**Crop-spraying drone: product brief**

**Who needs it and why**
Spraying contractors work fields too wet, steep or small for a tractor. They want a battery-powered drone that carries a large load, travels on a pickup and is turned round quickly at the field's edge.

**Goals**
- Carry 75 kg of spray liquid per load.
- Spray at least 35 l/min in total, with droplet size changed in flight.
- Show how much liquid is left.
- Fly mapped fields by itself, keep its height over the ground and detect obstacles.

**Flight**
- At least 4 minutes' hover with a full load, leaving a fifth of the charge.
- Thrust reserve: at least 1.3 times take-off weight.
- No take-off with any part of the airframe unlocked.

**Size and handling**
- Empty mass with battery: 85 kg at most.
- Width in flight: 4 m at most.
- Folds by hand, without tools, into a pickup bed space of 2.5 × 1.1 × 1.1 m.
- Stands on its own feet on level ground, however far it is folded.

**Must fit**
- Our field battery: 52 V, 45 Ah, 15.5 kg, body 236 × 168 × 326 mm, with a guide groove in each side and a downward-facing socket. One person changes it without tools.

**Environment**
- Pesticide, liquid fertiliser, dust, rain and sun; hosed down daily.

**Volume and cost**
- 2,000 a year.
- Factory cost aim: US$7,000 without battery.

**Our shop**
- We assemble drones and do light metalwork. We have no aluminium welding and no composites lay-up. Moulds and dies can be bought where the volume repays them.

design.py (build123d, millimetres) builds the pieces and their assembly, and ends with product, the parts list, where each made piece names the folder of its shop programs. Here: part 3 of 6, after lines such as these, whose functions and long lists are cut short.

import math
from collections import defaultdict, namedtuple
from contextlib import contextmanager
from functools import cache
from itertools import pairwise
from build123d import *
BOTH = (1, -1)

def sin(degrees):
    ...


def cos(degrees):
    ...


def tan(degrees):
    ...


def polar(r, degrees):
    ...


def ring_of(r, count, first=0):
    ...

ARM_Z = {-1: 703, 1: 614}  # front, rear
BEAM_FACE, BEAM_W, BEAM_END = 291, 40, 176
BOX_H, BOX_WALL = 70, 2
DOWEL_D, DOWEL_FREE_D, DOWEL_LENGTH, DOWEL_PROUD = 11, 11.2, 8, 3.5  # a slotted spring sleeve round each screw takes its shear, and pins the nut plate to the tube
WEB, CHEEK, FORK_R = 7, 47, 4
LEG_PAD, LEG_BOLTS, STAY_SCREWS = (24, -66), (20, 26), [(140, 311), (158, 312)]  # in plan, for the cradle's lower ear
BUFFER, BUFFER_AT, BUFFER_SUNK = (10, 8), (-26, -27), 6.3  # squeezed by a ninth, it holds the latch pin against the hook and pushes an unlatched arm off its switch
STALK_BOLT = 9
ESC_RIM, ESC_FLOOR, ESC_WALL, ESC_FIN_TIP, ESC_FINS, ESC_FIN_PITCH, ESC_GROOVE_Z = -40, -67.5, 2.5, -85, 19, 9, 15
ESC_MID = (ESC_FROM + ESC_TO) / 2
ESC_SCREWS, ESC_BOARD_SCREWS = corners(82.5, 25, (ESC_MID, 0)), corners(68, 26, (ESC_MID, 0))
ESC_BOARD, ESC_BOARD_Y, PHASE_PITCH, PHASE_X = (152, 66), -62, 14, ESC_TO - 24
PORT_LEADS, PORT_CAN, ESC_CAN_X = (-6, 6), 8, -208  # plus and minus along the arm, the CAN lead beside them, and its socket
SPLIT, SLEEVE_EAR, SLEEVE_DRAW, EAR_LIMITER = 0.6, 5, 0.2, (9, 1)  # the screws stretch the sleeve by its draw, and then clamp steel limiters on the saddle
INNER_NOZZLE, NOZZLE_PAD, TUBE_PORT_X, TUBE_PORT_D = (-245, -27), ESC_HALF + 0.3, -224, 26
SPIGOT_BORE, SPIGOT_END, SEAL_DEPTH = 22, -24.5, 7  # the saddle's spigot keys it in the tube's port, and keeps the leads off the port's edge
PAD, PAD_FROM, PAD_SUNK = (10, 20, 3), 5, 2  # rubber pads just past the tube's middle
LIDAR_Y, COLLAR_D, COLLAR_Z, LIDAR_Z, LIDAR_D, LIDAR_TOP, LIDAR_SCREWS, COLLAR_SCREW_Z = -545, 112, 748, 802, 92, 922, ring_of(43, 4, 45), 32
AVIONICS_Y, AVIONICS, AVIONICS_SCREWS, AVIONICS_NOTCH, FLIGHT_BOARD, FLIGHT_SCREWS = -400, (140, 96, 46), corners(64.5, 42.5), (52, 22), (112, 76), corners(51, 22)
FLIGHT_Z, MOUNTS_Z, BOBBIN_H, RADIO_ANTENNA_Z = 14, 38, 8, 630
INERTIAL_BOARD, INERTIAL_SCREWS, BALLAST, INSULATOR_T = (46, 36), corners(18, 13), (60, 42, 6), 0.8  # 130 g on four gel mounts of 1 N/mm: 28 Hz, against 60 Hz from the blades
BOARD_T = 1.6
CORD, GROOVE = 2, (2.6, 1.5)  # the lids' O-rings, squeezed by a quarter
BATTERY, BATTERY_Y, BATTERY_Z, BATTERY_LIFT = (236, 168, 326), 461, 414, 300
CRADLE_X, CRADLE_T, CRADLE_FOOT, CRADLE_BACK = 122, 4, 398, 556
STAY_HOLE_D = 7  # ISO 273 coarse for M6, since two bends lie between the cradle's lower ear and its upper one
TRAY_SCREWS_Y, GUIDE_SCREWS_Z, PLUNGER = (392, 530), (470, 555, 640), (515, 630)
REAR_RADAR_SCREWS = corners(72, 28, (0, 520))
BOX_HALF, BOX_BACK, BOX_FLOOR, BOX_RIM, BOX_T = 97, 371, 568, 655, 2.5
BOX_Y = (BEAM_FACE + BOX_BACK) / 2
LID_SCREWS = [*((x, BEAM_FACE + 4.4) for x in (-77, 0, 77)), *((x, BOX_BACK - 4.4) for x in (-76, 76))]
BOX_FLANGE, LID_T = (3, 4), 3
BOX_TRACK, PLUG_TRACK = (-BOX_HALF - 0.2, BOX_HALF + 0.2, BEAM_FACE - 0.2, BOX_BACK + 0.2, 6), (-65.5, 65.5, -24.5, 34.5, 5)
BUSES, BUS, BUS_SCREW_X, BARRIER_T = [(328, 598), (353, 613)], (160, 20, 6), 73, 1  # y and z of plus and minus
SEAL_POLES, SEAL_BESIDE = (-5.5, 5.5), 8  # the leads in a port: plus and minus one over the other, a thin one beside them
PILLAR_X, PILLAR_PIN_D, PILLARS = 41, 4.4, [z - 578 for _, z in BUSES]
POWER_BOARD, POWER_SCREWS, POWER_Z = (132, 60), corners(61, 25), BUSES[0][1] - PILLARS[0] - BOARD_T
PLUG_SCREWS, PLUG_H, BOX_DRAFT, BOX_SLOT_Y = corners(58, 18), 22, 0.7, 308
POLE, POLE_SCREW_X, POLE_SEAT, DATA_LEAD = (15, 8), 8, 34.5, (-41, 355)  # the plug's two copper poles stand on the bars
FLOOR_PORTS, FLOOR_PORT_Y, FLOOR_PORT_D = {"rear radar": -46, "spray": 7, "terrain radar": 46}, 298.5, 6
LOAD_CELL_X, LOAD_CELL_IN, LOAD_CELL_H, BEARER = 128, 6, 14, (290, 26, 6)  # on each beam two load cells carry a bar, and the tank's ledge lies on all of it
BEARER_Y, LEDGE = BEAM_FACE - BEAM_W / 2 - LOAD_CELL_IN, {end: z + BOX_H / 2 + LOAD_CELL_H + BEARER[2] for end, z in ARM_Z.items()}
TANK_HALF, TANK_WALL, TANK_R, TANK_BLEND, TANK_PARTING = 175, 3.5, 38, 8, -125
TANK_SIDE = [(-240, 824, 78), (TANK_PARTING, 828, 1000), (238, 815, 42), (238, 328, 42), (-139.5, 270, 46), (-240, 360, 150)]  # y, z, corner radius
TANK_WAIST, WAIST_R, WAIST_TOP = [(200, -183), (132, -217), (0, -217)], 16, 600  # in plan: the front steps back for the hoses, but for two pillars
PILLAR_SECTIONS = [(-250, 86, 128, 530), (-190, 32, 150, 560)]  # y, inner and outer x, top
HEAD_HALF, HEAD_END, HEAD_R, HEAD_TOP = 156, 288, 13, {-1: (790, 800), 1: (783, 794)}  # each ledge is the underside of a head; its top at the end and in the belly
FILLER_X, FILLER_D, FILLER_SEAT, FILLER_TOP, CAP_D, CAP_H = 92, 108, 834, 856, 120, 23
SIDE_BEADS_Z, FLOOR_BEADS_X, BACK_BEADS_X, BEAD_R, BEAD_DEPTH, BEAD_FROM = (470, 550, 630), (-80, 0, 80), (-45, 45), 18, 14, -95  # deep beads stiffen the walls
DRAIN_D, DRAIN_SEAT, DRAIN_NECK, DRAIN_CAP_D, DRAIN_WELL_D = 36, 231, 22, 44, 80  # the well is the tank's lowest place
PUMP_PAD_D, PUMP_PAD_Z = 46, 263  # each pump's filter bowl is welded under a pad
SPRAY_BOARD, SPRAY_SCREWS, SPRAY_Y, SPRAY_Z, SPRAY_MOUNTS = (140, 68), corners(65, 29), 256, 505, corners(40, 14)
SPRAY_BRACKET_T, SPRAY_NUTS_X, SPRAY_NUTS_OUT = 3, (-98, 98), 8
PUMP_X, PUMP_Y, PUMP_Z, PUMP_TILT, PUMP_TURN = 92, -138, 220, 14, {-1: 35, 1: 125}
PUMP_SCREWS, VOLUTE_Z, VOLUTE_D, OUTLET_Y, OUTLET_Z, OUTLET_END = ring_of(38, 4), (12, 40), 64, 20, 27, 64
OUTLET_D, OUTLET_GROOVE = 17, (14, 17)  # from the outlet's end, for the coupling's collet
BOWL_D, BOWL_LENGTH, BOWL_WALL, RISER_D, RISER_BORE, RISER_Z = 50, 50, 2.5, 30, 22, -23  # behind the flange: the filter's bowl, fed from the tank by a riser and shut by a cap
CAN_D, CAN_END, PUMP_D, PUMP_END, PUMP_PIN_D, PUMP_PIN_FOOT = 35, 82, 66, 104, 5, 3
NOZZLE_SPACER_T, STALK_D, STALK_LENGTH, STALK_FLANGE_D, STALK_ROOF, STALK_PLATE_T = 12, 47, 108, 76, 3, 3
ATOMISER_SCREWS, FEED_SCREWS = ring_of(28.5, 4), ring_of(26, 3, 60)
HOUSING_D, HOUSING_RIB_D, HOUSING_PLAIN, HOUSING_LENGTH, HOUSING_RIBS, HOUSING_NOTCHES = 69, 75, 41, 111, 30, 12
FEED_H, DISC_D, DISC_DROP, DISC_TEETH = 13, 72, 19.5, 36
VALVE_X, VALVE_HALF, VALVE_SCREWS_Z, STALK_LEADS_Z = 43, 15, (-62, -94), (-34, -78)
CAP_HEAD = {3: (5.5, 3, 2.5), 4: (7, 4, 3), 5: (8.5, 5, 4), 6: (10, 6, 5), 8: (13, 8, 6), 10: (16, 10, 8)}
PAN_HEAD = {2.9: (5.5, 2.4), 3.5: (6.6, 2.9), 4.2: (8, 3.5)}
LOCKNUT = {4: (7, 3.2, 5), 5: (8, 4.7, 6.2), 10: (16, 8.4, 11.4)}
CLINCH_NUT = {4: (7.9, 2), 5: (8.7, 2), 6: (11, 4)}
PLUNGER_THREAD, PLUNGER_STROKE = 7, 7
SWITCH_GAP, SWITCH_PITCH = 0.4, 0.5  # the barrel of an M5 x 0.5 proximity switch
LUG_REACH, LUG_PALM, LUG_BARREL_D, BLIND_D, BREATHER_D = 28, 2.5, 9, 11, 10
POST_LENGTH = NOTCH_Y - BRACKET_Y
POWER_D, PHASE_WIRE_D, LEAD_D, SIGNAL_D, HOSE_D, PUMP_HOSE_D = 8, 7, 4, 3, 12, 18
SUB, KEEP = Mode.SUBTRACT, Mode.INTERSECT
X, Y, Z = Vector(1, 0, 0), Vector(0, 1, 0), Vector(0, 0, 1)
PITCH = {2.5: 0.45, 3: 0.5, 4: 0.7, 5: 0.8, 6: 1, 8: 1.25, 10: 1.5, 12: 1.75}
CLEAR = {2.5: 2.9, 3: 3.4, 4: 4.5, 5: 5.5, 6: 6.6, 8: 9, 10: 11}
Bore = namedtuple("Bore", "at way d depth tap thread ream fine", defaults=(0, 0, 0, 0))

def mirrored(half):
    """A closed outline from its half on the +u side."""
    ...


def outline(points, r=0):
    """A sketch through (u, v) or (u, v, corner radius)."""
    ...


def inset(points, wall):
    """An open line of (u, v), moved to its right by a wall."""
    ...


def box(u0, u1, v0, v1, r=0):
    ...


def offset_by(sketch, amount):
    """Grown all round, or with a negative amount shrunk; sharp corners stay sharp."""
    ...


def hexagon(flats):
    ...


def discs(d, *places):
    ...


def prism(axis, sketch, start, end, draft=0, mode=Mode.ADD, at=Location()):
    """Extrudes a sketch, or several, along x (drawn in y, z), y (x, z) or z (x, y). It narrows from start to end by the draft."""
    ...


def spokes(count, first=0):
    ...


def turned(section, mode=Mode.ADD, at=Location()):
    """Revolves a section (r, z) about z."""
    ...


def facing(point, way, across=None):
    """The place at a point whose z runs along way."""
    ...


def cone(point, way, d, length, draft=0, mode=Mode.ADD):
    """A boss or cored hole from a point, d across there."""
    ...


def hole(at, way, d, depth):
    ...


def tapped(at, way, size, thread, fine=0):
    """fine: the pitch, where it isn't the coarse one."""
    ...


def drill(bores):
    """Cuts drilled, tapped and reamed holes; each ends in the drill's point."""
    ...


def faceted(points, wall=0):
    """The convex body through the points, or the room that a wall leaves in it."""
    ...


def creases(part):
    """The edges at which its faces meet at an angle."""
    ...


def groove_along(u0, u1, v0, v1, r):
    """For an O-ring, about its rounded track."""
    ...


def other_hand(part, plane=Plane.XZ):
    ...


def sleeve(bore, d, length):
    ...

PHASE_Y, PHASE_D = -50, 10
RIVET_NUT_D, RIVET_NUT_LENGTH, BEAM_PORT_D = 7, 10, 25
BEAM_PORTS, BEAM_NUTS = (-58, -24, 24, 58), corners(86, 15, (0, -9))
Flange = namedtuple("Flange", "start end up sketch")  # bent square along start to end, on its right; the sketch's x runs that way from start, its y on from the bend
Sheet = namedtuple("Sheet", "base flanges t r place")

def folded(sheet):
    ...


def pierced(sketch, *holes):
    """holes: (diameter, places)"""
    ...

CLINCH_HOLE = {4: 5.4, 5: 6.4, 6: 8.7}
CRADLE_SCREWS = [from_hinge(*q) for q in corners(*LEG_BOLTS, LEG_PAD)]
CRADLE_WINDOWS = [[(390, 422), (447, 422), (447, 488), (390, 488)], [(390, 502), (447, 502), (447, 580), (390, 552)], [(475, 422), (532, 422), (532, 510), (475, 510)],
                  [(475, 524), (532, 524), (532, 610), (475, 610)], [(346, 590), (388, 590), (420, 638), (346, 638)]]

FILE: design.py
CRADLE_TOP, CRADLE_STAY, TRAY_SCREW_X = ARM_Z[1] + CHEEK, ARM_Z[1] - CHEEK, 106


@cache
def cradle_sheet():
    """The right side, drawn in y and z. Its two ears are screwed on both cheeks of a hinge root."""
    t = CRADLE_T
    top, foot, back, front, ear_end, rear_foot, rear_top = CRADLE_TOP - t, CRADLE_FOOT + 2 * t, CRADLE_BACK - t, 328, 440, 478, 562
    low = CRADLE_STAY + t
    plate = outline([(front, top), (ear_end, top), (ear_end, top - 6), (back - 6, top - 6, 10), (back - 6, rear_top), (back, rear_top), (back, rear_foot), (back - 6, rear_foot), (back - 6, foot), (376, foot), (376, low + 6, 2), (370, low + 6, 2), (370, low), (front, low)])
    plate = pierced(plate, (CLEAR[4], [(BATTERY_Y, z) for z in GUIDE_SCREWS_Z]), (CLINCH_HOLE[6], [PLUNGER])) - [outline(window, 8) for window in CRADLE_WINDOWS]
    out = lambda x: x - CRADLE_X - 2 * t
    ear = outline([(0, 0), (ear_end - front, 0), (ear_end - 286, out(192), 8), (ear_end - 316, out(245), 8), (ear_end - 380, out(210), 8)])
    ear = pierced(ear, (CLEAR[6], [(ear_end - y, out(x)) for x, y in CRADLE_SCREWS]))
    lower = outline([(y - front, out(x), r) for x, y, r in ((130, front, 0), (130, 370, 0), (136, 370, 3), (149, 341, 0), (169, 317, 6), (166, 302, 5), (131.5, 302, 4))])
    lower = pierced(lower, (STAY_HOLE_D, [(y - front, out(x)) for x, y in STAY_SCREWS]))
    sill = pierced(box(0, back - 6 - 376, 0, 21), (CLEAR[4], [(y - 376, CRADLE_X - t - TRAY_SCREW_X) for y in TRAY_SCREWS_Y]))
    stay = pierced(box(0, rear_top - rear_foot, 0, 58), (CLEAR[4], [(z - rear_foot, CRADLE_X - t - x) for x, z in REAR_RADAR_SCREWS if x > 0]))
    flanges = [Flange((ear_end, top), (front, top), 1, ear), Flange((376, foot), (back - 6, foot), -1, sill), Flange((back, rear_foot), (back, rear_top), -1, stay), Flange((front, low), (370, low), 1, lower)]
    return Sheet(plate, flanges, t, t, Plane.YZ.offset(CRADLE_X).location)


@cache
def make_cradle_right():
    return folded(cradle_sheet())


@cache
def make_cradle_left():
    return other_hand(make_cradle_right(), Plane.YZ)


# ======================================================================== battery bay and electronics

TRAY_FOOT = CRADLE_FOOT + CRADLE_T


@cache
def make_battery_tray():
    """Its origin lies under the battery's middle, on the cradle's sills."""
    w, d, floor = CRADLE_X - CRADLE_T, BATTERY[1] / 2 + 3, BATTERY_Z - TRAY_FOOT
    seats = [(side * TRAY_SCREW_X, y - BATTERY_Y) for side in BOTH for y in TRAY_SCREWS_Y]
    with BuildPart() as p:
        prism("z", box(-w, w, -d, d, 4), floor, 0, 1.5)
        prism("z", box(-w + 3, w - 3, -d + 3, d - 3, 2), 0, floor - 2.5, 1.5, SUB)
        prism("z", [box(x - 1.1, x + 1.1, -d + 2, d - 2) for x in range(-91, 92, 14)], floor - 2, 0, 1)
        prism("z", [box(-w + 2, w - 2, y - 1.1, y + 1.1) for y in (-30, 30)], floor - 2, 3, 1)
        prism("z", discs(8.5, *seats), floor - 2, 0, 1)
        prism("z", discs(3.4, *seats), 0, floor - 2, mode=SUB)
    return p.part


GUIDE, GUIDE_Z, GUIDE_NOSE, GUIDE_WALL = (11, 20), (450, 690), 32, 3  # its nose stands above the cradle, and is the first that the battery meets


@cache
def make_battery_guide():
    """x runs out to the cradle's side; it is cored from there."""
    (high, wide), (foot, tip), neck, inside = GUIDE, GUIDE_Z, GUIDE_Z[1] - GUIDE_NOSE, GUIDE[1] / 2 - GUIDE_WALL
    ramp = lambda under: outline([(1, foot), (under - high, foot), (under - high, neck), (under - 2.5, tip), (1, tip)])
    with BuildPart() as cores:
        prism("x", outline(mirrored([(inside, foot + GUIDE_WALL), (inside, neck), (3, tip - 14)])), 0, -high, 1)
        prism("y", ramp(GUIDE_WALL), -wide, wide, mode=KEEP)
        prism("x", [box(-wide, wide, z - 1.3, z + 1.3) for z in (*GUIDE_SCREWS_Z, 512, 598)], -high, 0, 1, SUB)  # ribs
        prism("x", discs(9, *((0, z) for z in GUIDE_SCREWS_Z)), -high, 0, 1, SUB)
    with BuildPart() as p:
        prism("x", outline(mirrored([(wide / 2, foot), (wide / 2, neck), (3, tip, 2)])), 0, -high, 1)
        prism("y", ramp(0), -wide, wide, mode=KEEP)
        add(cores.part, mode=SUB)
        for z in GUIDE_SCREWS_Z:
            cone((0, 0, z), -X, 3.5, high - 1.3, 0.6, SUB)
    return p.part


@cache
def power_box_body(wall=0):
    """Its face on the beam is flat; a slide forms it."""
    with BuildPart() as p:
        prism("z", box(-BOX_HALF + wall, BOX_HALF - wall, BEAM_FACE + (wall if wall else -9), BOX_BACK - wall, 6 - wall), BOX_RIM, BOX_FLOOR + wall, BOX_DRAFT)
        prism("y", box(-150, 150, 500, 700), BEAM_FACE, BEAM_FACE - 20, mode=SUB)
    return p.part


def box_rim():
    out = BOX_FLANGE[0]
    return box(-BOX_HALF - out, BOX_HALF + out, BEAM_FACE - out, BOX_BACK + out, 6 + out)


BUS_BOSSES = [([(side * BUS_SCREW_X, y) for side in BOTH], z - k * BARRIER_T) for k, (y, z) in enumerate(BUSES)]


@cache
def make_power_box():
    floor, screws = BOX_FLOOR + BOX_T, [(x, ARM_Z[1] + z) for x, z in BEAM_NUTS]
    bosses = [(LID_SCREWS, BOX_RIM, 5.8, 2.4), *((places, top, 7, 2.8) for places, top in BUS_BOSSES), ([(x, BOX_Y + y) for x, y in POWER_SCREWS], POWER_Z, 5.8, 2.4)]
    with BuildPart() as p:
        add(power_box_body())
        prism("z", box_rim(), BOX_RIM, BOX_RIM - BOX_FLANGE[1], 1)
        add(power_box_body(BOX_T), mode=SUB)
        prism("z", groove_along(*BOX_TRACK), BOX_RIM, BOX_RIM - GROOVE[1], mode=SUB)
        for places, top, d, pilot in bosses:
            prism("z", discs(d + 2 * (top - floor) * tan(0.55), *places), floor, top, 0.55)
            prism("z", discs(pilot, *places), top, max(top - 11, floor - 1), mode=SUB)
            if top - floor > 20:  # cored from below
                prism("z", discs(d - 3 + 2 * (top - floor) * tan(0.55), *places), BOX_FLOOR, top - 13, 0.55, SUB)
        prism("y", [discs(BEAM_PORT_D, *((x, ARM_Z[1]) for x in BEAM_PORTS)), discs(CLEAR[5], *screws)], BEAM_FACE, BEAM_FACE + BOX_T + 1.2, mode=SUB)
        prism("y", discs(BLIND_D, *screws), BOX_BACK, BOX_BACK - BOX_T - 1.2, mode=SUB)  # for the driver
        prism("z", [discs(PHASE_D, (0, BOX_SLOT_Y)), discs(FLOOR_PORT_D, *((x, FLOOR_PORT_Y) for x in FLOOR_PORTS.values()))], BOX_FLOOR, floor, mode=SUB)  # leads to the spray case and the radars
        cone((0, BOX_Y, BOX_FLOOR), Z, BREATHER_D, BOX_T, mode=SUB)
    return p.part


@cache
def make_power_lid():
    with BuildPart() as p:
        prism("z", box_rim(), 0, LID_T, 1, at=Pos(0, -BOX_Y))
        prism("z", groove_along(*PLUG_TRACK), 0, -5, 1)  # a rib under the groove, and ribs out to the ends
        prism("z", [box(side * PLUG_TRACK[1], side * (BOX_HALF - 4), y - 1, y + 1) for side in BOTH for y in (-18, 0, 22)], 0, -5, 1)
        prism("z", groove_along(*PLUG_TRACK), LID_T, LID_T - GROOVE[1], mode=SUB)
        prism("z", [discs(3.3, *((x, y - BOX_Y) for x, y in LID_SCREWS)), discs(CLEAR[4], *PLUG_SCREWS)], 0, LID_T, mode=SUB)
        poles = box(-POLE[0] - 1, POLE[0] + 1, BUSES[0][0] - POLE[1] - 1 - BOX_Y, BUSES[1][0] + POLE[1] + 1 - BOX_Y, 2)
        prism("z", [poles, discs(12, (DATA_LEAD[0], DATA_LEAD[1] - BOX_Y))], 0, LID_T, mode=SUB)  # both lie inside the plug's O-ring
    return p.part


BUS_HOLES = [*(tapped((x, 0, BUS[2]), -Z, 5, BUS[2] + 2) for x in BEAM_PORTS), *(tapped((side * POLE_SCREW_X, 0, BUS[2]), -Z, 6, BUS[2] + 2) for side in BOTH),
             *(hole((side * BUS_SCREW_X, 0, BUS[2]), -Z, 4, BUS[2] + 1) for side in BOTH), hole((PILLAR_X, 0, BUS[2]), -Z, CLEAR[5], BUS[2] + 1)]


@cache
def make_bus_bar():
    with BuildPart() as p:
        prism("x", box(-BUS[1] / 2, BUS[1] / 2, 0, BUS[2]), -BUS[0] / 2, BUS[0] / 2)
        drill(BUS_HOLES)
    return p.part


BARRIER_FRONT, BARRIER_NOTCH = BUSES[0][0] - BUSES[1][0] - 11, BUSES[0][0] - BUSES[1][0] + POLE[1] + 1
BARRIER_OUTLINE = mirrored([(POLE[0] + 1, BARRIER_NOTCH, 1), (POLE[0] + 1, BARRIER_FRONT, 1), (BUS[0] / 2, BARRIER_FRONT, 2), (BUS[0] / 2, BUS[1] / 2, 2)])
BARRIER_HOLES = [(4, [(side * BUS_SCREW_X, 0) for side in BOTH]), (10, [(PILLAR_X, 0)])]


@cache
def make_bus_barrier():
    """Clamped under the minus bar, it reaches forward between the lugs of the two poles."""
    with BuildPart() as p:
        prism("z", pierced(outline(BARRIER_OUTLINE), *BARRIER_HOLES), 0, BARRIER_T)
    return p.part


BALLAST_Z = MOUNTS_Z - BOBBIN_H - BALLAST[2]
INERTIAL_Z = BALLAST_Z - INSULATOR_T
FLIGHT_LEAD_Z, UPPER_LEAD_Z, RIBBON_Y = FLIGHT_Z - BOARD_T - 2.5, FLIGHT_Z + 2.5, -14
FRONT_PLUGS = ("computer", "left lamp", "camera", "radar", "lidar", "right lamp", "radio")
REAR_PLUGS = {"left switch": SIGNAL_D, "left motor": LEAD_D, "left cell": SIGNAL_D, "left trunk": LEAD_D, "flowmeter": SIGNAL_D, "right trunk": LEAD_D, "right cell": SIGNAL_D, "right motor": LEAD_D, "right switch": SIGNAL_D}
# Each outlet's 12 V rail, its load in watts and its resettable fuse in amperes
OUTLETS = {"computer": ("A", 15, 2), "radio": ("A", 6, 1.1), "camera": ("A", 2, 0.5), "lidar": ("A", 8, 1.1), "radar": ("B", 5, 1.1), "flowmeter": ("B", 1, 0.5),
           "left switch": ("B", 0.1, 0.1), "right switch": ("B", 0.1, 0.1), "left lamp": ("B", 10, 1.5), "right lamp": ("B", 10, 1.5)}
RAIL_WATTS = {rail: sum(watts for on_rail, watts, _ in OUTLETS.values() if on_rail == rail) for rail in "AB"}
FLIGHT_PLUGS = {name: (13 * k, -1, LEAD_D, FLIGHT_LEAD_Z) for k, name in enumerate(FRONT_PLUGS, -3)}  # x, end, lead, height
FLIGHT_PLUGS |= {name: (11.5 * k, 1, d, FLIGHT_LEAD_Z) for k, (name, d) in enumerate(REAR_PLUGS.items(), -4)}
FLIGHT_PLUGS |= {"left rear motor": (-40, 1, LEAD_D, UPPER_LEAD_Z), "right rear motor": (40, 1, LEAD_D, UPPER_LEAD_Z)}
AVIONICS_HOLES = [*(tapped((x, y, 0), Z, 4, 9) for x, y in AVIONICS_SCREWS), *(tapped((x, y, FLIGHT_Z), Z, 3, 5) for x, y in FLIGHT_SCREWS), *(tapped((x, y, MOUNTS_Z), Z, 3, 5) for x, y in INERTIAL_SCREWS)]


@cache
def avionics_casting():
    """Open side down. The flight board is screwed to four posts; above it the gyroscopes hang on soft mounts."""
    w, d, h = AVIONICS[0] / 2, AVIONICS[1] / 2, AVIONICS[2]
    with BuildPart() as p:
        prism("z", box(-w, w, -d, d, 6), 0, h, 1.5)
        prism("z", box(-w + 2.2, w - 2.2, -d + 2.2, d - 2.2, 4), 0, h - 2, 1.5, SUB)
        prism("z", discs(11, *AVIONICS_SCREWS), h - 2, 0, 1.5)
        prism("z", box(-w, w, -d, d, 6), 0, h, 1.5, KEEP)
        prism("z", discs(8, *FLIGHT_SCREWS), h - 2, FLIGHT_Z, 1.5)
        prism("z", discs(8, *INERTIAL_SCREWS), h - 2, MOUNTS_Z, 3)
        prism("z", [box(x - 1.1, x + 1.1, -d + 8, d - 8) for x in range(-54, 55, 9)], h, h + 6, 3)  # fins
        for side in BOTH:  # notches for the leads' seals
            prism("z", box(-AVIONICS_NOTCH[0], AVIONICS_NOTCH[0], side * (d - 6), side * (d + 4)), 0, AVIONICS_NOTCH[1], 3, SUB)
    return p.part


@cache
def make_avionics_case():
    with BuildPart() as p:
        add(avionics_casting())
        drill(AVIONICS_HOLES)
    return p.part


def board(size, screws, *holes):
    with BuildPart() as p:
        prism("z", pierced(box(-size[0] / 2, size[0] / 2, -size[1] / 2, size[1] / 2), (3.2, screws), *holes), 0, BOARD_T)
    return p.part


CONTROLLER_SCREWS = [(x - ESC_MID, z) for x, z in ESC_BOARD_SCREWS]
BATTERY_TERMINALS, PHASE_TERMINALS, TERMINAL_D = [(TUBE_PORT_X + x - ESC_MID, 0) for x in PORT_LEADS], [(PHASE_X - ESC_MID, k * PHASE_PITCH) for k in (1, 0, -1)], 5.8  # the leads are soldered in
PILLAR_PINS, SPRAY_LEADS = [(PILLAR_X, y - BOX_Y) for y, _ in BUSES], [(side * 4.5, BOX_SLOT_Y - BOX_Y) for side in BOTH]
TRUNK_PEGS, SPRAY_LEAD_PIN_D = [(FLIGHT_PLUGS[f"{hand} trunk"][0], -29.6) for hand in ("left", "right")], 4.4  # the pegs hold the trunks' sockets


@cache
def make_controller_board():
    return board(ESC_BOARD, CONTROLLER_SCREWS, (TERMINAL_D, [*BATTERY_TERMINALS, *PHASE_TERMINALS]))


@cache
def make_flight_board():
    return board(FLIGHT_BOARD, FLIGHT_SCREWS, (3, TRUNK_PEGS))


@cache
def make_inertial_board():
    return board(INERTIAL_BOARD, INERTIAL_SCREWS)


@cache
def ballast_outline():
    return pierced(box(-BALLAST[0] / 2, BALLAST[0] / 2, -BALLAST[1] / 2, BALLAST[1] / 2, 4), (CLEAR[4], INERTIAL_SCREWS))


@cache
def make_ballast():
    with BuildPart() as p:
        prism("z", ballast_outline(), 0, BALLAST[2])
    return p.part


@cache
def make_power_board():
    return board(POWER_BOARD, POWER_SCREWS, (PILLAR_PIN_D, PILLAR_PINS), (SPRAY_LEAD_PIN_D, SPRAY_LEADS))


# ======================================================================== tank


def pump_place(side):
    return Plane((side * PUMP_X, PUMP_Y, PUMP_Z), x_dir=X, z_dir=(0, -cos(PUMP_TILT), -sin(PUMP_TILT))).location


def tank_waist(wall):
    """What is taken out of the belly's front."""
    flank, corner, _ = inset(TANK_WAIST, wall)
    ramp = inset([(-260, WAIST_TOP + 90), (-170, WAIST_TOP)], -wall)
    with BuildPart() as p:
        prism("z", outline(mirrored([(flank[0], -310), flank, (*corner, WAIST_R - wall)])), 300, WAIST_TOP + 100)
        prism("x", outline([*ramp, (-170, 800), (-260, 800)]), -250, 250, mode=SUB)
        for side in BOTH:
            pillar = faceted([(side * x, y, z) for y, *across, top in PILLAR_SECTIONS for x in across for z in (250, top)], wall)
            add(pillar.fillet(WAIST_R - wall, pillar.edges().filter_by_position(Axis.Y, -230, -210).sort_by(Axis.Z)[-2:]), mode=SUB)
        fillet([e for e in creases(p.part) if e.center().Y > -225 and e.center().Z > 310 and abs(e.center().X) < TANK_HALF + 10], TANK_BLEND + wall)
    return p.part


def bead(start, end, r):
    """The tool that presses a round bead into the tank."""
    length = (Vector(end) - Vector(start)).length
    with BuildSketch(Plane.XZ, mode=Mode.PRIVATE) as section:
        SlotCenterToCenter(length, 2 * r, 90)
        split(bisect_by=Plane.YZ)
    return facing((Vector(start) + Vector(end)) / 2, Vector(end) - Vector(start)) * Solid.revolve(section.sketch.face(), 360, Axis.Z)


@cache
def tank_body(wall=0):
    """The closed moulding, or the room in it."""
    out, r, rim, root = BEAD_R - BEAD_DEPTH, BEAD_R + wall, TANK_BLEND - wall, TANK_BLEND / 2 + wall
    (back, back_z, _), (keel, keel_z, _) = TANK_SIDE[3:5]
    floor = lambda y: keel_z + (y - keel) * (back_z - keel_z) / (back - keel)
    with BuildPart() as p:
        prism("x", offset_by(outline(TANK_SIDE), -wall), wall - TANK_HALF, TANK_HALF - wall)
        fillet([e for face in p.faces().filter_by(Axis.X) for e in face.edges()], TANK_R - wall)
        add(tank_waist(wall), mode=SUB)
        add([bead((side * (TANK_HALF + out), BEAD_FROM, z), (side * (TANK_HALF + out - 2), 300, z), r) for side in BOTH for z in SIDE_BEADS_Z], mode=SUB)
        add([bead((x, -40, floor(-40) - out), (x, 300, floor(300) - out), r) for x in FLOOR_BEADS_X], mode=SUB)
        add([bead((x, back + out, SIDE_BEADS_Z[0]), (x, back + out, SIDE_BEADS_Z[-1] - 10), r) for x in BACK_BEADS_X], mode=SUB)
        fillet(creases(p.part), rim)
        for end in BOTH:
            add(tank_head(end, wall))
        for x, d, z in ((0, DRAIN_WELL_D, DRAIN_SEAT), (PUMP_X, PUMP_PAD_D, PUMP_PAD_Z), (-PUMP_X, PUMP_PAD_D, PUMP_PAD_Z)):
            turned([(0, z + wall), (d / 2 - wall, z + wall, 6 - wall), (d / 2 - wall + (400 - z) * tan(3), 400), (0, 400)], at=Pos(x, TANK_PARTING))
        seat, top = FILLER_D / 2 + 8 - wall, FILLER_SEAT - wall
        turned([(0, top), (seat, top, 6 - wall), (seat, 780), (0, 780)], at=Pos(FILLER_X, TANK_PARTING))
        fillet(creases(p.part), root)
    return p.part


def tank_head(end, wall):
    """Its underside is a ledge, with a pocket over each of the bearer's screws; they place the tank."""
    section = outline([(end * 190, LEDGE[end]), (end * HEAD_END, LEDGE[end]), *zip((end * HEAD_END, end * 190), HEAD_TOP[end])])
    with BuildPart() as p:
        prism("x", offset_by(section, -wall), wall - HEAD_HALF, HEAD_HALF - wall)
        fillet(p.edges(), HEAD_R - wall)
        add([bead((x, end * BEARER_Y, LEDGE[end] - 2), (x, end * 320, LEDGE[end] - 1), 10 + wall) for x in (-LOAD_CELL_X, LOAD_CELL_X)], mode=SUB)
        fillet(creases(p.part), 6 - wall)
    return p.part


FILLER_BORE, DRAIN_BORE = 92, 25
RISER_WAY = Plane(pump_place(1)).y_dir
TANK_HOLES = [hole((0, TANK_PARTING, DRAIN_SEAT), Z, DRAIN_BORE, TANK_WALL + 1), *(hole(Vector(side * PUMP_X, TANK_PARTING, PUMP_PAD_Z) - RISER_WAY * 4, RISER_WAY, DRAIN_BORE, TANK_WALL + 8) for side in BOTH)]


@cache
def make_tank():
    with BuildPart() as p:
        add(tank_body())
        add(tank_body(TANK_WALL), mode=SUB)
        cone((FILLER_X, TANK_PARTING, FILLER_SEAT), -Z, FILLER_BORE, TANK_WALL + 1, mode=SUB)
        drill(TANK_HOLES)
    return p.part


@cache
def bearer_outline():
    return pierced(box(-BEARER[0] / 2, BEARER[0] / 2, -BEARER[1] / 2, BEARER[1] / 2, 10), (CLEAR[5], [(side * LOAD_CELL_X, 0) for side in BOTH]))


@cache
def make_tank_bearer():
    with BuildPart() as p:
        prism("z", bearer_outline(), 0, BEARER[2])
    return p.part


CAP_ROOF, STRAINER_RIM, STRAINER_SEAT, GASKET_T, GASKET_SQUEEZED = 3, 1.6, 99, 2, 1.6
CAP_THREAD, DRAIN_THREAD, CAP_PITCH = 16, 12, 3
CAP_DEPTH, DRAIN_CAP_DEPTH = CAP_H - CAP_ROOF, DRAIN_THREAD + 4
DRAIN_CAP_Z = DRAIN_NECK + GASKET_SQUEEZED - DRAIN_CAP_DEPTH
STRAINER_DEPTH, STRAINER_CONE = 70, 12


@cache
def strainer_body(wall=0):
    r = FILLER_BORE / 2 - 1 - wall
    with BuildPart() as p:
        turned([(0, STRAINER_RIM + wall), (r, STRAINER_RIM + wall), (r - (STRAINER_DEPTH - wall) * tan(STRAINER_CONE), wall - STRAINER_DEPTH), (0, wall - STRAINER_DEPTH)])
    return p.part


@cache
def make_strainer():
    r = FILLER_BORE / 2
    with BuildPart() as p:
        add(strainer_body())
        cone((0, 0, 0), Z, STRAINER_SEAT - 0.6, STRAINER_RIM)
        add(strainer_body(2), mode=SUB)
        prism("z", outline([polar(r - 18.5, 6), polar(r + 2, 4), polar(r + 2, 41), polar(r - 18.5, 39)]), -STRAINER_DEPTH - 1, -12, 1, SUB, spokes(8))  # windows
        prism("z", outline([polar(8, 12), polar(25, 5), polar(25, 40), polar(8, 33)]), -STRAINER_DEPTH - 1, -STRAINER_DEPTH + 3, 0, SUB, spokes(8))
    return p.part


@cache
def make_strainer_mesh():
    with BuildPart() as p:
        add(strainer_body(2))
        add(strainer_body(2.4), mode=SUB)
        cone((0, 0, -4), Z, 120, 20, mode=SUB)
    return p.part


SPRAY_WALL, SPRAY_BOSS, SPRAY_RIM, SPRAY_LID_T, SPRAY_SLOT_Y, SPRAY_SLOT, BOOT_H = 2.4, 13, 26, 3, 24, (51, 7.5), 24
SPRAY_W, SPRAY_H = SPRAY_BOARD[0] / 2 + 4, SPRAY_BOARD[1] / 2 + 4
SPRAY_TRACK = (-SPRAY_W - 0.3, SPRAY_W + 0.3, -SPRAY_H - 0.3, SPRAY_H + 0.3, 4.5)
SPRAY_LID_SCREWS = [*((x, side * (SPRAY_H + 5)) for side in BOTH for x in (-60, 0, 60)), *((side * (SPRAY_W + 5), 0) for side in BOTH)]  # outside the O-ring


def spray_rim():
    return box(-SPRAY_W - 3, SPRAY_W + 3, -SPRAY_H - 3, SPRAY_H + 3, 7)


@cache
def make_spray_case():
    w, d, t = SPRAY_W, SPRAY_H, SPRAY_WALL
    with BuildPart() as p:
        prism("z", box(-w, w, -d, d, 4), SPRAY_RIM, 0, 1.5)
        prism("z", spray_rim(), SPRAY_RIM, SPRAY_RIM - 3.5, 1.5)
        prism("z", discs(7, *SPRAY_LID_SCREWS), SPRAY_RIM, SPRAY_RIM - 8, 1.5)
        prism("z", box(t - w, w - t, t - d, d - t, 1.6), SPRAY_RIM, t, 1.5, SUB)
        prism("z", groove_along(*SPRAY_TRACK), SPRAY_RIM, SPRAY_RIM - GROOVE[1], mode=SUB)
        prism("z", discs(2.5, *SPRAY_LID_SCREWS), SPRAY_RIM, SPRAY_RIM - 8, 0.6, SUB)
        prism("z", discs(6.6, *SPRAY_SCREWS), t, SPRAY_BOSS, 1)
        prism("z", discs(2.5, *SPRAY_SCREWS), SPRAY_BOSS, SPRAY_BOSS - 9, 0.6, SUB)
        prism("z", discs(6.6, *SPRAY_MOUNTS), t, 9.5, 1)  # blind, for the bracket's screws
        prism("z", discs(2.5, *SPRAY_MOUNTS), 0, 7.5, 0.6, SUB)
    return p.part


@cache
def spray_bracket_sheet():
    """Drawn as seen from behind, with x to the left."""
    t, wide = SPRAY_BRACKET_T, SPRAY_NUTS_X[1] + 8
    top, bend = ARM_Z[1] - BOX_H / 2 - 2 * t, SPRAY_Y + t
    plate = outline(mirrored([(50, SPRAY_Z - 24, 8), (50, SPRAY_Z + 24), (wide, top - 8), (wide, top)]))
    plate = pierced(plate, (3.3, [(x, SPRAY_Z + z) for x, z in SPRAY_MOUNTS]), (30, [(0, SPRAY_Z)]))
    foot = pierced(box(0, 2 * wide, 0, BEAM_FACE - 3 - bend), (CLEAR[5], [(wide + x, BEAM_FACE - BEAM_W / 2 + SPRAY_NUTS_OUT - bend) for x in SPRAY_NUTS_X]))
    return Sheet(plate, [Flange((wide, top), (-wide, top), 1, foot)], t, t, Plane((0, SPRAY_Y - t, 0), x_dir=-X, z_dir=Y).location)


@cache
def make_spray_bracket():
    return folded(spray_bracket_sheet())


def spray_slot(row, grow=0):
    u, v = SPRAY_SLOT[0] + grow, SPRAY_SLOT[1] + grow
    return box(-u, u, row * SPRAY_SLOT_Y - v, row * SPRAY_SLOT_Y + v, 2)


@cache
def make_spray_lid():
    top = SPRAY_RIM + SPRAY_LID_T
    with BuildPart() as p:
        prism("z", [spray_rim(), discs(7, *SPRAY_LID_SCREWS)], SPRAY_RIM, top, 1.5)
        prism("z", [box(-SPRAY_W, SPRAY_W, y - 1, y + 1) for y in (-SPRAY_H + 1.4, -8, 8, SPRAY_H - 1.4)], top, top + 4, 1.5)  # ribs
        prism("z", [discs(3.3, *SPRAY_LID_SCREWS), *(spray_slot(row) for row in BOTH)], SPRAY_RIM, top, mode=SUB)
    return p.part


@cache
def make_spray_board():
    return board(SPRAY_BOARD, SPRAY_SCREWS, (4.5, [(x, SPRAY_SLOT_Y) for x in (-3.6, 3.6)]))


# ======================================================================== pumps

FLANGE_SCREWS = ring_of(38, 4, PUMP_TURN[-1])
INLET_D, INLET_BORE, CHAMBER_D, CAN_T = 23.6, 19, 56.2, 3
INSERT_D, INSERT_HEAD, LIMITER_D = 6.4, (9, 1.2), 6  # each screw clamps metal on metal: the stator's ear, a limiter and a headed insert


def pump_pad():
    """The face of the tank's pad, as the flange has it."""
    return Plane(pump_place(1).inverse() * Pos(PUMP_X, TANK_PARTING, PUMP_PAD_Z))


def bowl_room(mode=Mode.ADD):
    cone((0, 0, -BOWL_LENGTH), Z, BOWL_D - 2 * BOWL_WALL, BOWL_LENGTH, 1, mode)


def riser_room(mode=Mode.ADD):
    cone((0, 46, RISER_Z), -Y, RISER_BORE + 0.2, 46, 0.6, mode)

@cache
def make_pump_flange():
    with BuildPart() as p:
        cone((0, 0, RISER_Z), Y, RISER_D + 0.4, 50, 0.6)
        split(bisect_by=pump_pad(), keep=Keep.BOTTOM)
        cone((0, 0, RISER_Z), Y, DRAIN_BORE + 0.6, 50, 0.6)  # its tongue finds the tank's port
        split(bisect_by=pump_pad().offset(TANK_WALL - 0.5), keep=Keep.BOTTOM)
        cone((0, 0, 0), -Z, BOWL_D + 0.6, BOWL_LENGTH, 0.6)
        bowl_room(SUB)
        riser_room(SUB)
        prism("z", outline(mirrored([(35, -31, 30), (35, 54, 26)])), 0, 3)
        prism("z", discs(INSERT_D + 6.6, *FLANGE_SCREWS), 0, VOLUTE_Z[0], 1)
        prism("z", [outline([polar(28, a - 8), polar(36, a - 6), polar(36, a + 6), polar(28, a + 8)]) for a in range(PUMP_TURN[-1] + 180, 360, 90)], 0, 3)
        turned([(INLET_BORE / 2 - 0.2, -5), (INLET_D / 2 - 0.2, -5), (INLET_D / 2, 0), (14, 0), (13.7, VOLUTE_Z[0]), (12, VOLUTE_Z[0]), (11.9, VOLUTE_Z[0] + 4), (INLET_BORE / 2, VOLUTE_Z[0] + 4), (INLET_BORE / 2, 0)])
        turned([(0, -5), (INLET_BORE / 2 + 0.1, -5), (INLET_BORE / 2, 0), (INLET_BORE / 2 + 0.3, VOLUTE_Z[0] + 4), (0, VOLUTE_Z[0] + 4)], SUB)
        prism("z", box(3.5, INLET_BORE / 2 + 1.2, -1, 1), 0, VOLUTE_Z[0], 1, at=spokes(2))  # spider for the spindle
        cone((0, 0, 0), Z, 9, VOLUTE_Z[0], 1)
        cone((0, 0, VOLUTE_Z[0]), -Z, PUMP_PIN_D + 0.3, VOLUTE_Z[0] - PUMP_PIN_FOOT, 0.6, SUB)
        prism("z", discs(INSERT_D + 0.04, *FLANGE_SCREWS), 0, VOLUTE_Z[0], 0.55, SUB)
        prism("z", discs(INSERT_HEAD[0] + 0.2, *FLANGE_SCREWS), 0, INSERT_HEAD[1], 1, SUB)
    return p.part


@cache
def make_pump_filter():
    """It sits on the inlet's spigot, and the cap keeps it there. Its mesh is left out."""
    length, r = BOWL_LENGTH + DRAIN_NECK - 0.5, INLET_D / 2 + 0.05
    with BuildPart() as p:
        turned([(r, 0), (r + 0.45, 0), (r + 0.45, -length), (0, -length), (0, 0.5 - length), (r, 0.5 - length)])
        prism("z", box(r - 2, r + 2, -2.5, 2.5), -7, 2 - BOWL_LENGTH, mode=SUB, at=spokes(10))
    return p.part


@cache
def make_pump_volute():
    z0, z1 = VOLUTE_Z
    with BuildPart() as p:
        for end in VOLUTE_Z:
            cone((0, 0, OUTLET_Z), Z * (end - OUTLET_Z), VOLUTE_D, abs(end - OUTLET_Z), 1)
            prism("z", discs(LIMITER_D + 5, *PUMP_SCREWS), OUTLET_Z, end, 1)
            prism("z", box(30, 35, -2, 2), OUTLET_Z, end, 1, at=spokes(4))
        r, (g0, g1) = OUTLET_D / 2, OUTLET_GROOVE
        turned([(0, 0), (r - 0.5, 0), (r, 1), (r, g0), (r - 0.5, g0), (r - 0.5, g1 - 1), (r, g1), (r, OUTLET_END), (0, OUTLET_END)], at=facing((OUTLET_END, OUTLET_Y, OUTLET_Z), -X))
        turned([(0, z0), (13.6, z0), (13.6, z0 + 2.6), (12.1, z0 + 2.6), (12.1, z0 + 4), (CHAMBER_D / 2 - 0.3, z0 + 4), (CHAMBER_D / 2, z1 - 2.6), (29.6, z1 - 2.6), (29.6, z1), (0, z1)], SUB)
        cone((OUTLET_END, OUTLET_Y, OUTLET_Z), -X, 13, OUTLET_END - 2, 0.6, SUB)
        for end in VOLUTE_Z:
            prism("z", discs(LIMITER_D + 0.4, *PUMP_SCREWS), end, OUTLET_Z, 0.6, SUB)
    return p.part


@cache
def make_pump_can():
    z = VOLUTE_Z[1]
    with BuildPart() as p:
        prism("z", [discs(VOLUTE_D - 0.5), discs(LIMITER_D + 5, *PUMP_SCREWS), box(-36, 36, -3.5, 3.5), box(-3.5, 3.5, -36, 36)], z, z + CAN_T)
        turned([(25.8, z), (25.9, z - 4), (27.9, z - 4), (28, z)])
        turned([(0, z), (CAN_D / 2 + 0.4, z), (CAN_D / 2, CAN_END + 2), (4.6, CAN_END + 2), (4.5, CAN_END + 7), (0, CAN_END + 7)])
        turned([(0, z), (16.1, z), (15.7, CAN_END), (4.6, CAN_END), (4.5, CAN_END - 4.7), (PUMP_PIN_D / 2 - 0.02, CAN_END - 4.7), (PUMP_PIN_D / 2 - 0.02, CAN_END + 5), (0, CAN_END + 5)], SUB)
        prism("z", discs(LIMITER_D + 0.2, *PUMP_SCREWS), z, z + CAN_T, mode=SUB)
    return p.part


IMPELLER_Z, MAGNET_Z, SPIGOT_D, SPIGOT_LENGTH = 32, (47, CAN_END - 5), 12, 3
THRUST_D, THRUST_T, THRUST_FLOAT = 13, 3, 0.2  # a carbon ring in the impeller runs on the spindle's alumina collar


def keyed(d):
    """A round of d with a flat."""
    return discs(d) & box(-d, d / 2 - 0.5, -d, d)


@cache
def make_impeller():
    with BuildPart() as p:
        turned([(24.5, IMPELLER_Z), (24.5, IMPELLER_Z + 2.5), (7.2, IMPELLER_Z + 2.5), (7.05, MAGNET_Z[0]), (0, MAGNET_Z[0]), (0, IMPELLER_Z)])
        prism("z", keyed(SPIGOT_D + 0.04), MAGNET_Z[0], MAGNET_Z[0] + SPIGOT_LENGTH)
        prism("z", outline([(9, 1), polar(24.3, 32), polar(24.3, 26), (10.4, -1)]), IMPELLER_Z, VOLUTE_Z[0] + 5, 0.6, at=spokes(6))
        prism("z", box(6.5, 24.2, -0.9, 0.9), IMPELLER_Z + 2.5, VOLUTE_Z[1] - 0.8, 1, at=spokes(6))  # back vanes, which take most of the thrust off
        cone((0, 0, IMPELLER_Z), -Z, THRUST_D + 4.6, THRUST_T - 0.5, 1)
        prism("z", keyed(THRUST_D - 0.04), IMPELLER_Z, IMPELLER_Z - THRUST_T, -0.5, SUB)
        cone((0, 0, IMPELLER_Z), Z, 6.6, MAGNET_Z[0] + SPIGOT_LENGTH - IMPELLER_Z, 0.6, SUB)
    return p.part


# ======================================================================== atomisers

STALK_FOOT, CHEEK_DRAFT = -STALK_LENGTH, 0.6
VALVE_TILT = Pos(VALVE_X, VALVE_HALF, STALK_FOOT) * Rot(-CHEEK_DRAFT, 0, 0) * Pos(0, 0, -STALK_FOOT)  # on the inner face of one cheek
STALK_HOLES = [*(hole((VALVE_TILT * Pos(0, 5, z)).position, -Plane(VALVE_TILT).y_dir, CLEAR[3], 6) for z in VALVE_SCREWS_Z), *(hole((STALK_D / 2 + 2, 0, z), -X, 5, 6) for z in STALK_LEADS_Z)]


@cache
def stalk_moulding():
    foot = STALK_D + 2 * STALK_LENGTH * tan(0.7)
    with BuildPart() as gusset:
        prism("z", box(20, 38, -1.6, 1.6), STALK_FOOT + 3, STALK_FOOT + 30, 1)
        prism("y", outline([(20, STALK_FOOT), (37, STALK_FOOT), (36.8, STALK_FOOT + 4), (23, STALK_FOOT + 30), (20, STALK_FOOT + 30)]), -3, 3, mode=KEEP)
    with BuildPart() as p:
        cone((0, 0, STALK_FOOT), Z, foot, STALK_LENGTH, 0.7)
        cone((0, 0, STALK_FOOT), Z, STALK_FLANGE_D, 3.5, 3)
        add([gusset.part.rotate(Axis.Z, angle) for angle in (65, 115, 155, 205, 245, 295)])
        for side in BOTH:  # cheeks for the valve
            prism("z", box(15, 51, side * VALVE_HALF, side * (VALVE_HALF + 3.7)), STALK_FOOT, -28, CHEEK_DRAFT)
        cone((0, 0, STALK_FOOT), Z, foot - 5, STALK_LENGTH - STALK_ROOF, 0.7, SUB)
        prism("z", discs(CLEAR[5], (STALK_BOLT, 0), (-STALK_BOLT, 0)), -STALK_ROOF, 0, mode=SUB)
        prism("z", discs(CLEAR[3], *ATOMISER_SCREWS), STALK_FOOT, STALK_FOOT + 3.5, mode=SUB)
    return p.part


@cache
def make_atomiser_stalk():
    with BuildPart() as p:
        add(stalk_moulding())
        drill(STALK_HOLES)
    return p.part


@cache
def stalk_plate_outline():
    return pierced(discs(STALK_D - 6), (CLEAR[5], [(STALK_BOLT, 0), (-STALK_BOLT, 0)]))


@cache
def make_stalk_plate():
    """It backs the stalk's roof, so that a knock goes into the wall."""
    with BuildPart() as p:
        prism("z", stalk_plate_outline(), 0, STALK_PLATE_T)
    return p.part


@cache
def make_stalk_spacer():
    with BuildPart() as p:
        cone((0, 0, 0), -Z, STALK_D + 0.5, NOZZLE_SPACER_T, 1)
        cone((0, 0, -NOZZLE_SPACER_T), Z, STALK_D - 5, NOZZLE_SPACER_T - 2.5, 1, SUB)
        prism("z", discs(10.4, (STALK_BOLT, 0), (-STALK_BOLT, 0)), -2, -NOZZLE_SPACER_T, 1)
        prism("z", discs(CLEAR[5] + 0.2, (STALK_BOLT, 0), (-STALK_BOLT, 0)), -NOZZLE_SPACER_T, 0, 0.6, SUB)
    return p.part


HOUSING_DECK = 2.5


def housing_slots(reach):
    """The vents, in four sets by the way that their slides leave."""
    with BuildPart() as p:
        for side in BOTH:
            prism("y", [box(x - 2.8, x + 2.8, -21, -7) for x in (-17, 17)], side * reach, side * 23, 1)
            prism("x", box(-2.8, 2.8, -21, -7), side * reach, side * 29, 1)
    return p.part


@cache
def make_atomiser_housing():
    foot = HOUSING_D + 2 * HOUSING_LENGTH * tan(0.55)
    with BuildPart() as p:
        cone((0, 0, -HOUSING_LENGTH), Z, foot, HOUSING_LENGTH, 0.55)
        prism("z", box(32, HOUSING_RIB_D / 2 + 0.4, -2.1, 2.1), -HOUSING_LENGTH, -HOUSING_PLAIN, 0.55, at=spokes(HOUSING_RIBS))
        cone((0, 0, -HOUSING_LENGTH), Z, foot - 4.4, HOUSING_LENGTH - HOUSING_DECK, 0.55, SUB)
        prism("z", [discs(30), discs(CLEAR[3], *ATOMISER_SCREWS)], 0, -HOUSING_DECK, mode=SUB)
        add(housing_slots(40), mode=SUB)
        prism("z", box(HOUSING_D / 2 - 1, HOUSING_D, -2.5, 2.5), 0, -4, 1, SUB, spokes(HOUSING_NOTCHES, 15))  # notches in the rim
    return p.part


FEED_INLET_Z, FEED_INLET_END, FEED_SEAT = -5.5, 40, -11


@cache
def make_feed_cover():
    with BuildPart() as p:
        turned([(0, 0), (35.2, 0), (35.5, FEED_INLET_Z), (21, -FEED_H), (0, -FEED_H)])
        cone((20, 0, FEED_INLET_Z), X, 10, FEED_INLET_END - 20)
        turned([(0, 0), (31, 0), (30.8, FEED_INLET_Z + 0.2), (20.4, 2 - FEED_H), (10, 2 - FEED_H), (10, -FEED_H), (0, -FEED_H)], SUB)
        for x, y in FEED_SCREWS:
            cone((x, y, FEED_INLET_Z - 3), Z, 7.6, 3 - FEED_INLET_Z, 1)
            cone((x, y, FEED_INLET_Z - 3), -Z, 7.6, FEED_INLET_Z - 3 - FEED_SEAT, 1)
            cone((x, y, FEED_SEAT), -Z, 7.4, 3, mode=SUB)
        prism("z", discs(CLEAR[3] + 0.2, *FEED_SCREWS), 0, FEED_SEAT, 0.6, SUB)
        cone((FEED_INLET_END, 0, FEED_INLET_Z), -X, 6, FEED_INLET_END - 22, mode=SUB)
    return p.part


DISC_HUB = (4, -7)


@cache
def make_spray_disc():
    with BuildPart() as p:
        turned([(0, DISC_HUB[0]), (5.6, DISC_HUB[0]), (6, 0), (DISC_D / 2 - 0.2, 0), (DISC_D / 2, -5), (DISC_D / 2 - 2, -5), (DISC_D / 2 - 2.2, -2.2), (6.5, -2.2), (6, DISC_HUB[1]), (0, DISC_HUB[1])])
        prism("z", box(32.6, 35.4, -0.9, 0.9), 0, 2.8, 3, at=spokes(DISC_TEETH))
        prism("z", box(11, 29, -0.7, 0.7), 0, 1.4, 3, at=spokes(12))  # vanes
        prism("z", keyed(6.32), *DISC_HUB, 0.55, SUB)
    return p.part


# ======================================================================== standard parts and bought units


@cache
def make_screw(size, length):
    d, high, key = CAP_HEAD[size]
    with BuildPart() as p:
        turned([(0, -length), (size / 2 - 0.4, -length), (size / 2, 0.4 - length), (size / 2, 0), (d / 2, 0), (d / 2, high * 0.9), (d * 0.45, high), (0, high)])
        prism("z", hexagon(key), high, high * 0.45, mode=SUB)
    return p.part


@cache
def make_tapping_screw(size, length):
    d, high = PAN_HEAD[size]
    with BuildPart() as p:
        turned([(0, -length), (size * 0.1, -length), (size / 2, size * 0.8 - length), (size / 2, 0), (d / 2, 0), (d / 2, high * 0.58), (d / 3, high), (0, high)])
        prism("z", [box(-d / 4, d / 4, -0.35, 0.35), box(-0.35, 0.35, -d / 4, d / 4)], high, high * 0.45, mode=SUB)
    return p.part


@cache
def make_locknut(size):
    flats, body, high = LOCKNUT[size]
    with BuildPart() as p:
        prism("z", hexagon(flats), 0, body)
        cone((0, 0, body), Z, flats * 0.94, high - body, 15)
        cone((0, 0, 0), Z, size, high, mode=SUB)
    return p.part


@cache
def make_dome_nut():
    with BuildPart() as p:
        prism("z", hexagon(8), 0, 4)
        turned([(0, 4), (3.8, 4), (3.8, 10, 3.7), (0, 10)])
        cone((0, 0, 0), Z, 5, 7, mode=SUB)
    return p.part


@cache
def make_ring(bore, d, length):
    """Washers, gaskets, inserts and bearing rings."""
    return sleeve(bore, d, length)


@cache
def make_dowel(d, length):
    with BuildPart() as p:
        turned([(0, 0), (d * 0.4, 0), (d / 2, d * 0.1), (d / 2, length - d * 0.1), (d * 0.4, length), (0, length)])
    return p.part


@cache
def make_o_ring(bore, cord):
    with BuildPart() as p:
        Torus((bore + cord) / 2, cord / 2)
    return p.part


@cache
def make_lid_ring(track):
    """An O-ring as it lies on the floor of its groove, under the face z = 0."""
    path = (Pos(0, 0, CORD / 2 - GROOVE[1]) * box(*track)).face().outer_wire()
    with BuildPart() as p:
        with BuildSketch(Plane(path @ 0, z_dir=path % 0)):
            Circle(CORD / 2)
        sweep(path=path)
    return p.part


@cache
def make_clinch_nut(size):
    d, high = CLINCH_NUT[size]
    with BuildPart() as p:
        turned([(size / 2, -0.9), (CLINCH_HOLE[size] / 2, -0.9), (CLINCH_HOLE[size] / 2, 0), (d / 2, 0), (d / 2, high), (size / 2, high)])
    return p.part


@cache
def make_insert():
    with BuildPart() as p:
        turned([(2, 0), (INSERT_HEAD[0] / 2, 0), (INSERT_HEAD[0] / 2, -INSERT_HEAD[1]), (INSERT_D / 2, -INSERT_HEAD[1]), (INSERT_D / 2 - 0.11, -VOLUTE_Z[0]), (2, -VOLUTE_Z[0])])
    return p.part


def threads(*bores, male=False):
    return [{"male": male, "d": b.tap, "pitch": b.fine or PITCH.get(b.tap, CAP_PITCH), "from": list(b.at), "to": list(b.at + b.way * b.thread)} for b in bores]


def stud(at, way, size, length, fine=0):
    return Bore(Vector(at), Vector(way), size, length, size, length, fine=fine)


POST_THREADS = tapped((0, 0, POST_LENGTH), -Z, 5, 12), stud((0, 0, 0), -Z, 5, 9)


@cache
def make_post():
    with BuildPart() as p:
        prism("z", hexagon(10), 0, POST_LENGTH)
        cone((0, 0, 0), -Z, 5, POST_THREADS[1].depth)
        drill(POST_THREADS[:1])
    return p.part


LOAD_CELL_THREADS = tapped((0, 0, LOAD_CELL_H), -Z, 5, 8), stud((0, 0, 0), -Z, 5, 10)


@cache
def make_load_cell():
    with BuildPart() as p:
        prism("z", hexagon(24), 0, 4)
        turned([(0, -10), (2.5, -10), (2.5, 0), (11.8, 0), (11.8, LOAD_CELL_H - 3), (9, LOAD_CELL_H - 3), (9, LOAD_CELL_H), (0, LOAD_CELL_H)])
        drill(LOAD_CELL_THREADS[:1])
    return p.part


@cache
def make_arm_switch():
    with BuildPart() as p:
        turned([(0, 0), (2.5, 0), (2.5, 16), (0, 16)])
        prism("z", hexagon(7), WEB - SWITCH_GAP, WEB + 3)
    return p.part


@cache
def make_plunger():
    with BuildPart() as p:
        turned([(0, -PLUNGER_THREAD), (3, -PLUNGER_THREAD), (3, 0), (4.5, 0), (4.5, 14), (0, 14)])
        prism("z", hexagon(10), 0, 5)
        turned([(0, -PLUNGER_THREAD), (2.03, -PLUNGER_THREAD), (2.03, 2), (3.1, 2), (3.1, 4 + PLUNGER_STROKE), (2.03, 4 + PLUNGER_STROKE), (2.03, 14), (0, 14)], SUB)
    return p.part


@cache
def make_plunger_pin():
    with BuildPart() as p:
        turned([(0, -18), (2, -18, 0.8), (2, 2), (3, 2), (3, 4), (2, 4), (2, 14.2), (4.5, 14.2), (8, 17), (8, 23), (0, 24)])
    return p.part


@cache
def make_buffer():
    with BuildPart() as p:
        turned([(0, 0), (BUFFER[0] / 2, 0), (BUFFER[0] / 2, BUFFER[1], 1), (0, BUFFER[1])])
    return p.part


@cache
def make_clip_pad():
    with BuildPart() as p:
        prism("y", outline([(0, 0), (PAD[0], 0), (PAD[0], PAD_SUNK), (PAD[0] - 3, PAD[2]), (0, PAD[2])]), -PAD[1] / 2, PAD[1] / 2)
    return p.part


@cache
def make_lead_seal(row):
    """A split boot over the plugs that stand in one slot of the spray lid."""
    y, top = row * SPRAY_SLOT_Y, SPRAY_RIM + SPRAY_LID_T
    leads = [(LEAD_D, (-43, -28, 28, 43))] if row < 0 else [(PHASE_WIRE_D, (0,)), (5, (-43, 43)), (SIGNAL_D, (-28, 15, 28))]
    with BuildPart() as p:
        prism("z", spray_slot(row, 0.65), SPRAY_RIM + 0.2, top + BOOT_H)
        prism("z", spray_slot(row, 2), top, top + 2)
        prism("z", spray_slot(row, -2.5), SPRAY_RIM, top + BOOT_H - 2, mode=SUB)
        prism("z", [discs(d, *((x, y) for x in places)) for d, places in leads], top, top + BOOT_H, mode=SUB)
    return p.part


@cache
def make_lug():
    with BuildPart() as p:
        prism("z", [discs(12), box(-4, 4, -14, 0)], 0, LUG_PALM)
        cone((0, -12, LUG_BARREL_D / 2), -Y, LUG_BARREL_D - 0.2, LUG_REACH - 12)
        cone((0, 0, 0), Z, 5.3, LUG_PALM, mode=SUB)
    return p.part


@cache
def make_dowel_sleeve():
    with BuildPart() as p:
        prism("z", discs(DOWEL_FREE_D) - discs(DOWEL_FREE_D - 2) - box(0, DOWEL_FREE_D, -0.75, 0.75), 0, DOWEL_LENGTH)
    return p.part


@cache
def make_blind_plug():
    with BuildPart() as p:
        turned([(0, -4), (BLIND_D / 2 + 0.05, -4), (BLIND_D / 2 + 0.05, 0), (BLIND_D / 2 + 2, 0), (BLIND_D / 2 + 1.5, 1.5), (0, 1.5)])
    return p.part


@cache
def make_grommet(d, bore, length):
    with BuildPart() as p:
        turned([(bore / 2, -length), (d / 2 + 0.05, -length), (d / 2 + 0.05, 0), (d / 2 + 1.3, 0), (d / 2 + 1.3, 1.5), (bore / 2, 1.5)])
    return p.part


def port_seal(d, length, *leads):
    """A stopper that grips each lead in a hole of its own. leads: (diameter, places)"""
    with BuildPart() as p:
        turned([(0, -length), (d / 2 - 0.5, -length), (d / 2 + 0.4, 1 - length), (d / 2 + 0.4, 0), (d / 2 + 1.5, 0), (d / 2 + 1.5, 1.5), (0, 1.5)])
        prism("z", [discs(lead, *places) for lead, places in leads], -length, 1.5, mode=SUB)
    return p.part


@cache
def make_saddle_seal():
    """Its tail lines the saddle's spigot."""
    leads, tail = ((POWER_D, [(x, 0) for x in PORT_LEADS]), (LEAD_D, [(0, -PORT_CAN)])), SPIGOT_END - ESC_RIM + 0.5
    with BuildPart() as p:
        add(port_seal(TUBE_PORT_D + 1, SEAL_DEPTH, *leads))
        cone((0, 0, -SEAL_DEPTH), -Z, SPIGOT_BORE - 0.6, tail - SEAL_DEPTH)
        prism("z", [discs(lead, *places) for lead, places in leads], -tail, 0, mode=SUB)
    return p.part


@cache
def make_box_seal(outer):
    """Beside the poles it takes a switch's lead in an outer port, a trunk in an inner one."""
    return port_seal(BEAM_PORT_D, 7, (POWER_D, [(0, z) for z in SEAL_POLES]), (SIGNAL_D if outer else LEAD_D, [(-SEAL_BESIDE, 0)]))


@cache
def make_notch_seal(end):
    """It fills a notch of the avionics case, and is squeezed between case and tray."""
    (w, h), wall = AVIONICS_NOTCH, AVIONICS[1] / 2
    with BuildPart() as p:
        prism("y", outline(mirrored([(w + 0.45, -0.45), (w + 0.45 - h * tan(3), h + 0.45)])), end * (wall - 4), end * (wall + 1))
        for y0, y1 in ((-4.6, -2.8), (0, 1.8)):  # lips
            prism("y", box(-w - 2, w + 2, -0.45, h + 2), end * (wall + y0), end * (wall + y1))
        prism("y", [discs(lead, (x, z)) for x, row, lead, z in FLIGHT_PLUGS.values() if row == end], end * (wall - 5), end * (wall + 2), mode=SUB)
    return p.part


@cache
def make_breather():
    with BuildPart() as p:
        turned([(0, -4), (BREATHER_D / 2 + 0.05, -4), (BREATHER_D / 2 + 0.05, 0), (8, 0), (7.5, 4), (0, 4)])
    return p.part


@cache
def make_radio_antenna():
    with BuildPart() as p:
        prism("z", box(-40, 40, -10, 10, 2), 0, 1.2)
    return p.part


BOBBIN_THREADS = tapped((0, 0, BOBBIN_H), -Z, 3, 4), stud((0, 0, 0), -Z, 3, 4)


@cache
def make_bobbin():
    with BuildPart() as p:
        turned([(0, -4), (1.5, -4), (1.5, 0), (3.7, 0), (3.7, 1), (3, BOBBIN_H / 2, 4), (3.7, BOBBIN_H - 1), (3.7, BOBBIN_H), (0, BOBBIN_H)])
        drill(BOBBIN_THREADS[:1])
    return p.part


def pillar_thread(length):
    return tapped((0, 0, length), -Z, 5, 8)


@cache
def make_pillar(length):
    with BuildPart() as p:
        prism("z", hexagon(8), 0, length)
        cone((0, 0, 0), -Z, PILLAR_PIN_D - 0.2, 3)
        drill([pillar_thread(length)])
    return p.part


@cache
def make_pad(size):
    with BuildPart() as p:
        Box(*size, align=(Align.CENTER, Align.CENTER, Align.MIN))
    return p.part


@cache
def make_ear_limiter():
    (d, flange), foot = EAR_LIMITER, SLEEVE_DRAW - SLEEVE_EAR - 2 * SPLIT
    with BuildPart() as p:
        turned([(2.15, foot), (LIMITER_D / 2, foot), (LIMITER_D / 2, 0), (d / 2, 0), (d / 2, flange), (2.15, flange)])
    return p.part


LIDAR_HOLES = [tapped((x, y, 0), Z, 4, 8) for x, y in LIDAR_SCREWS]
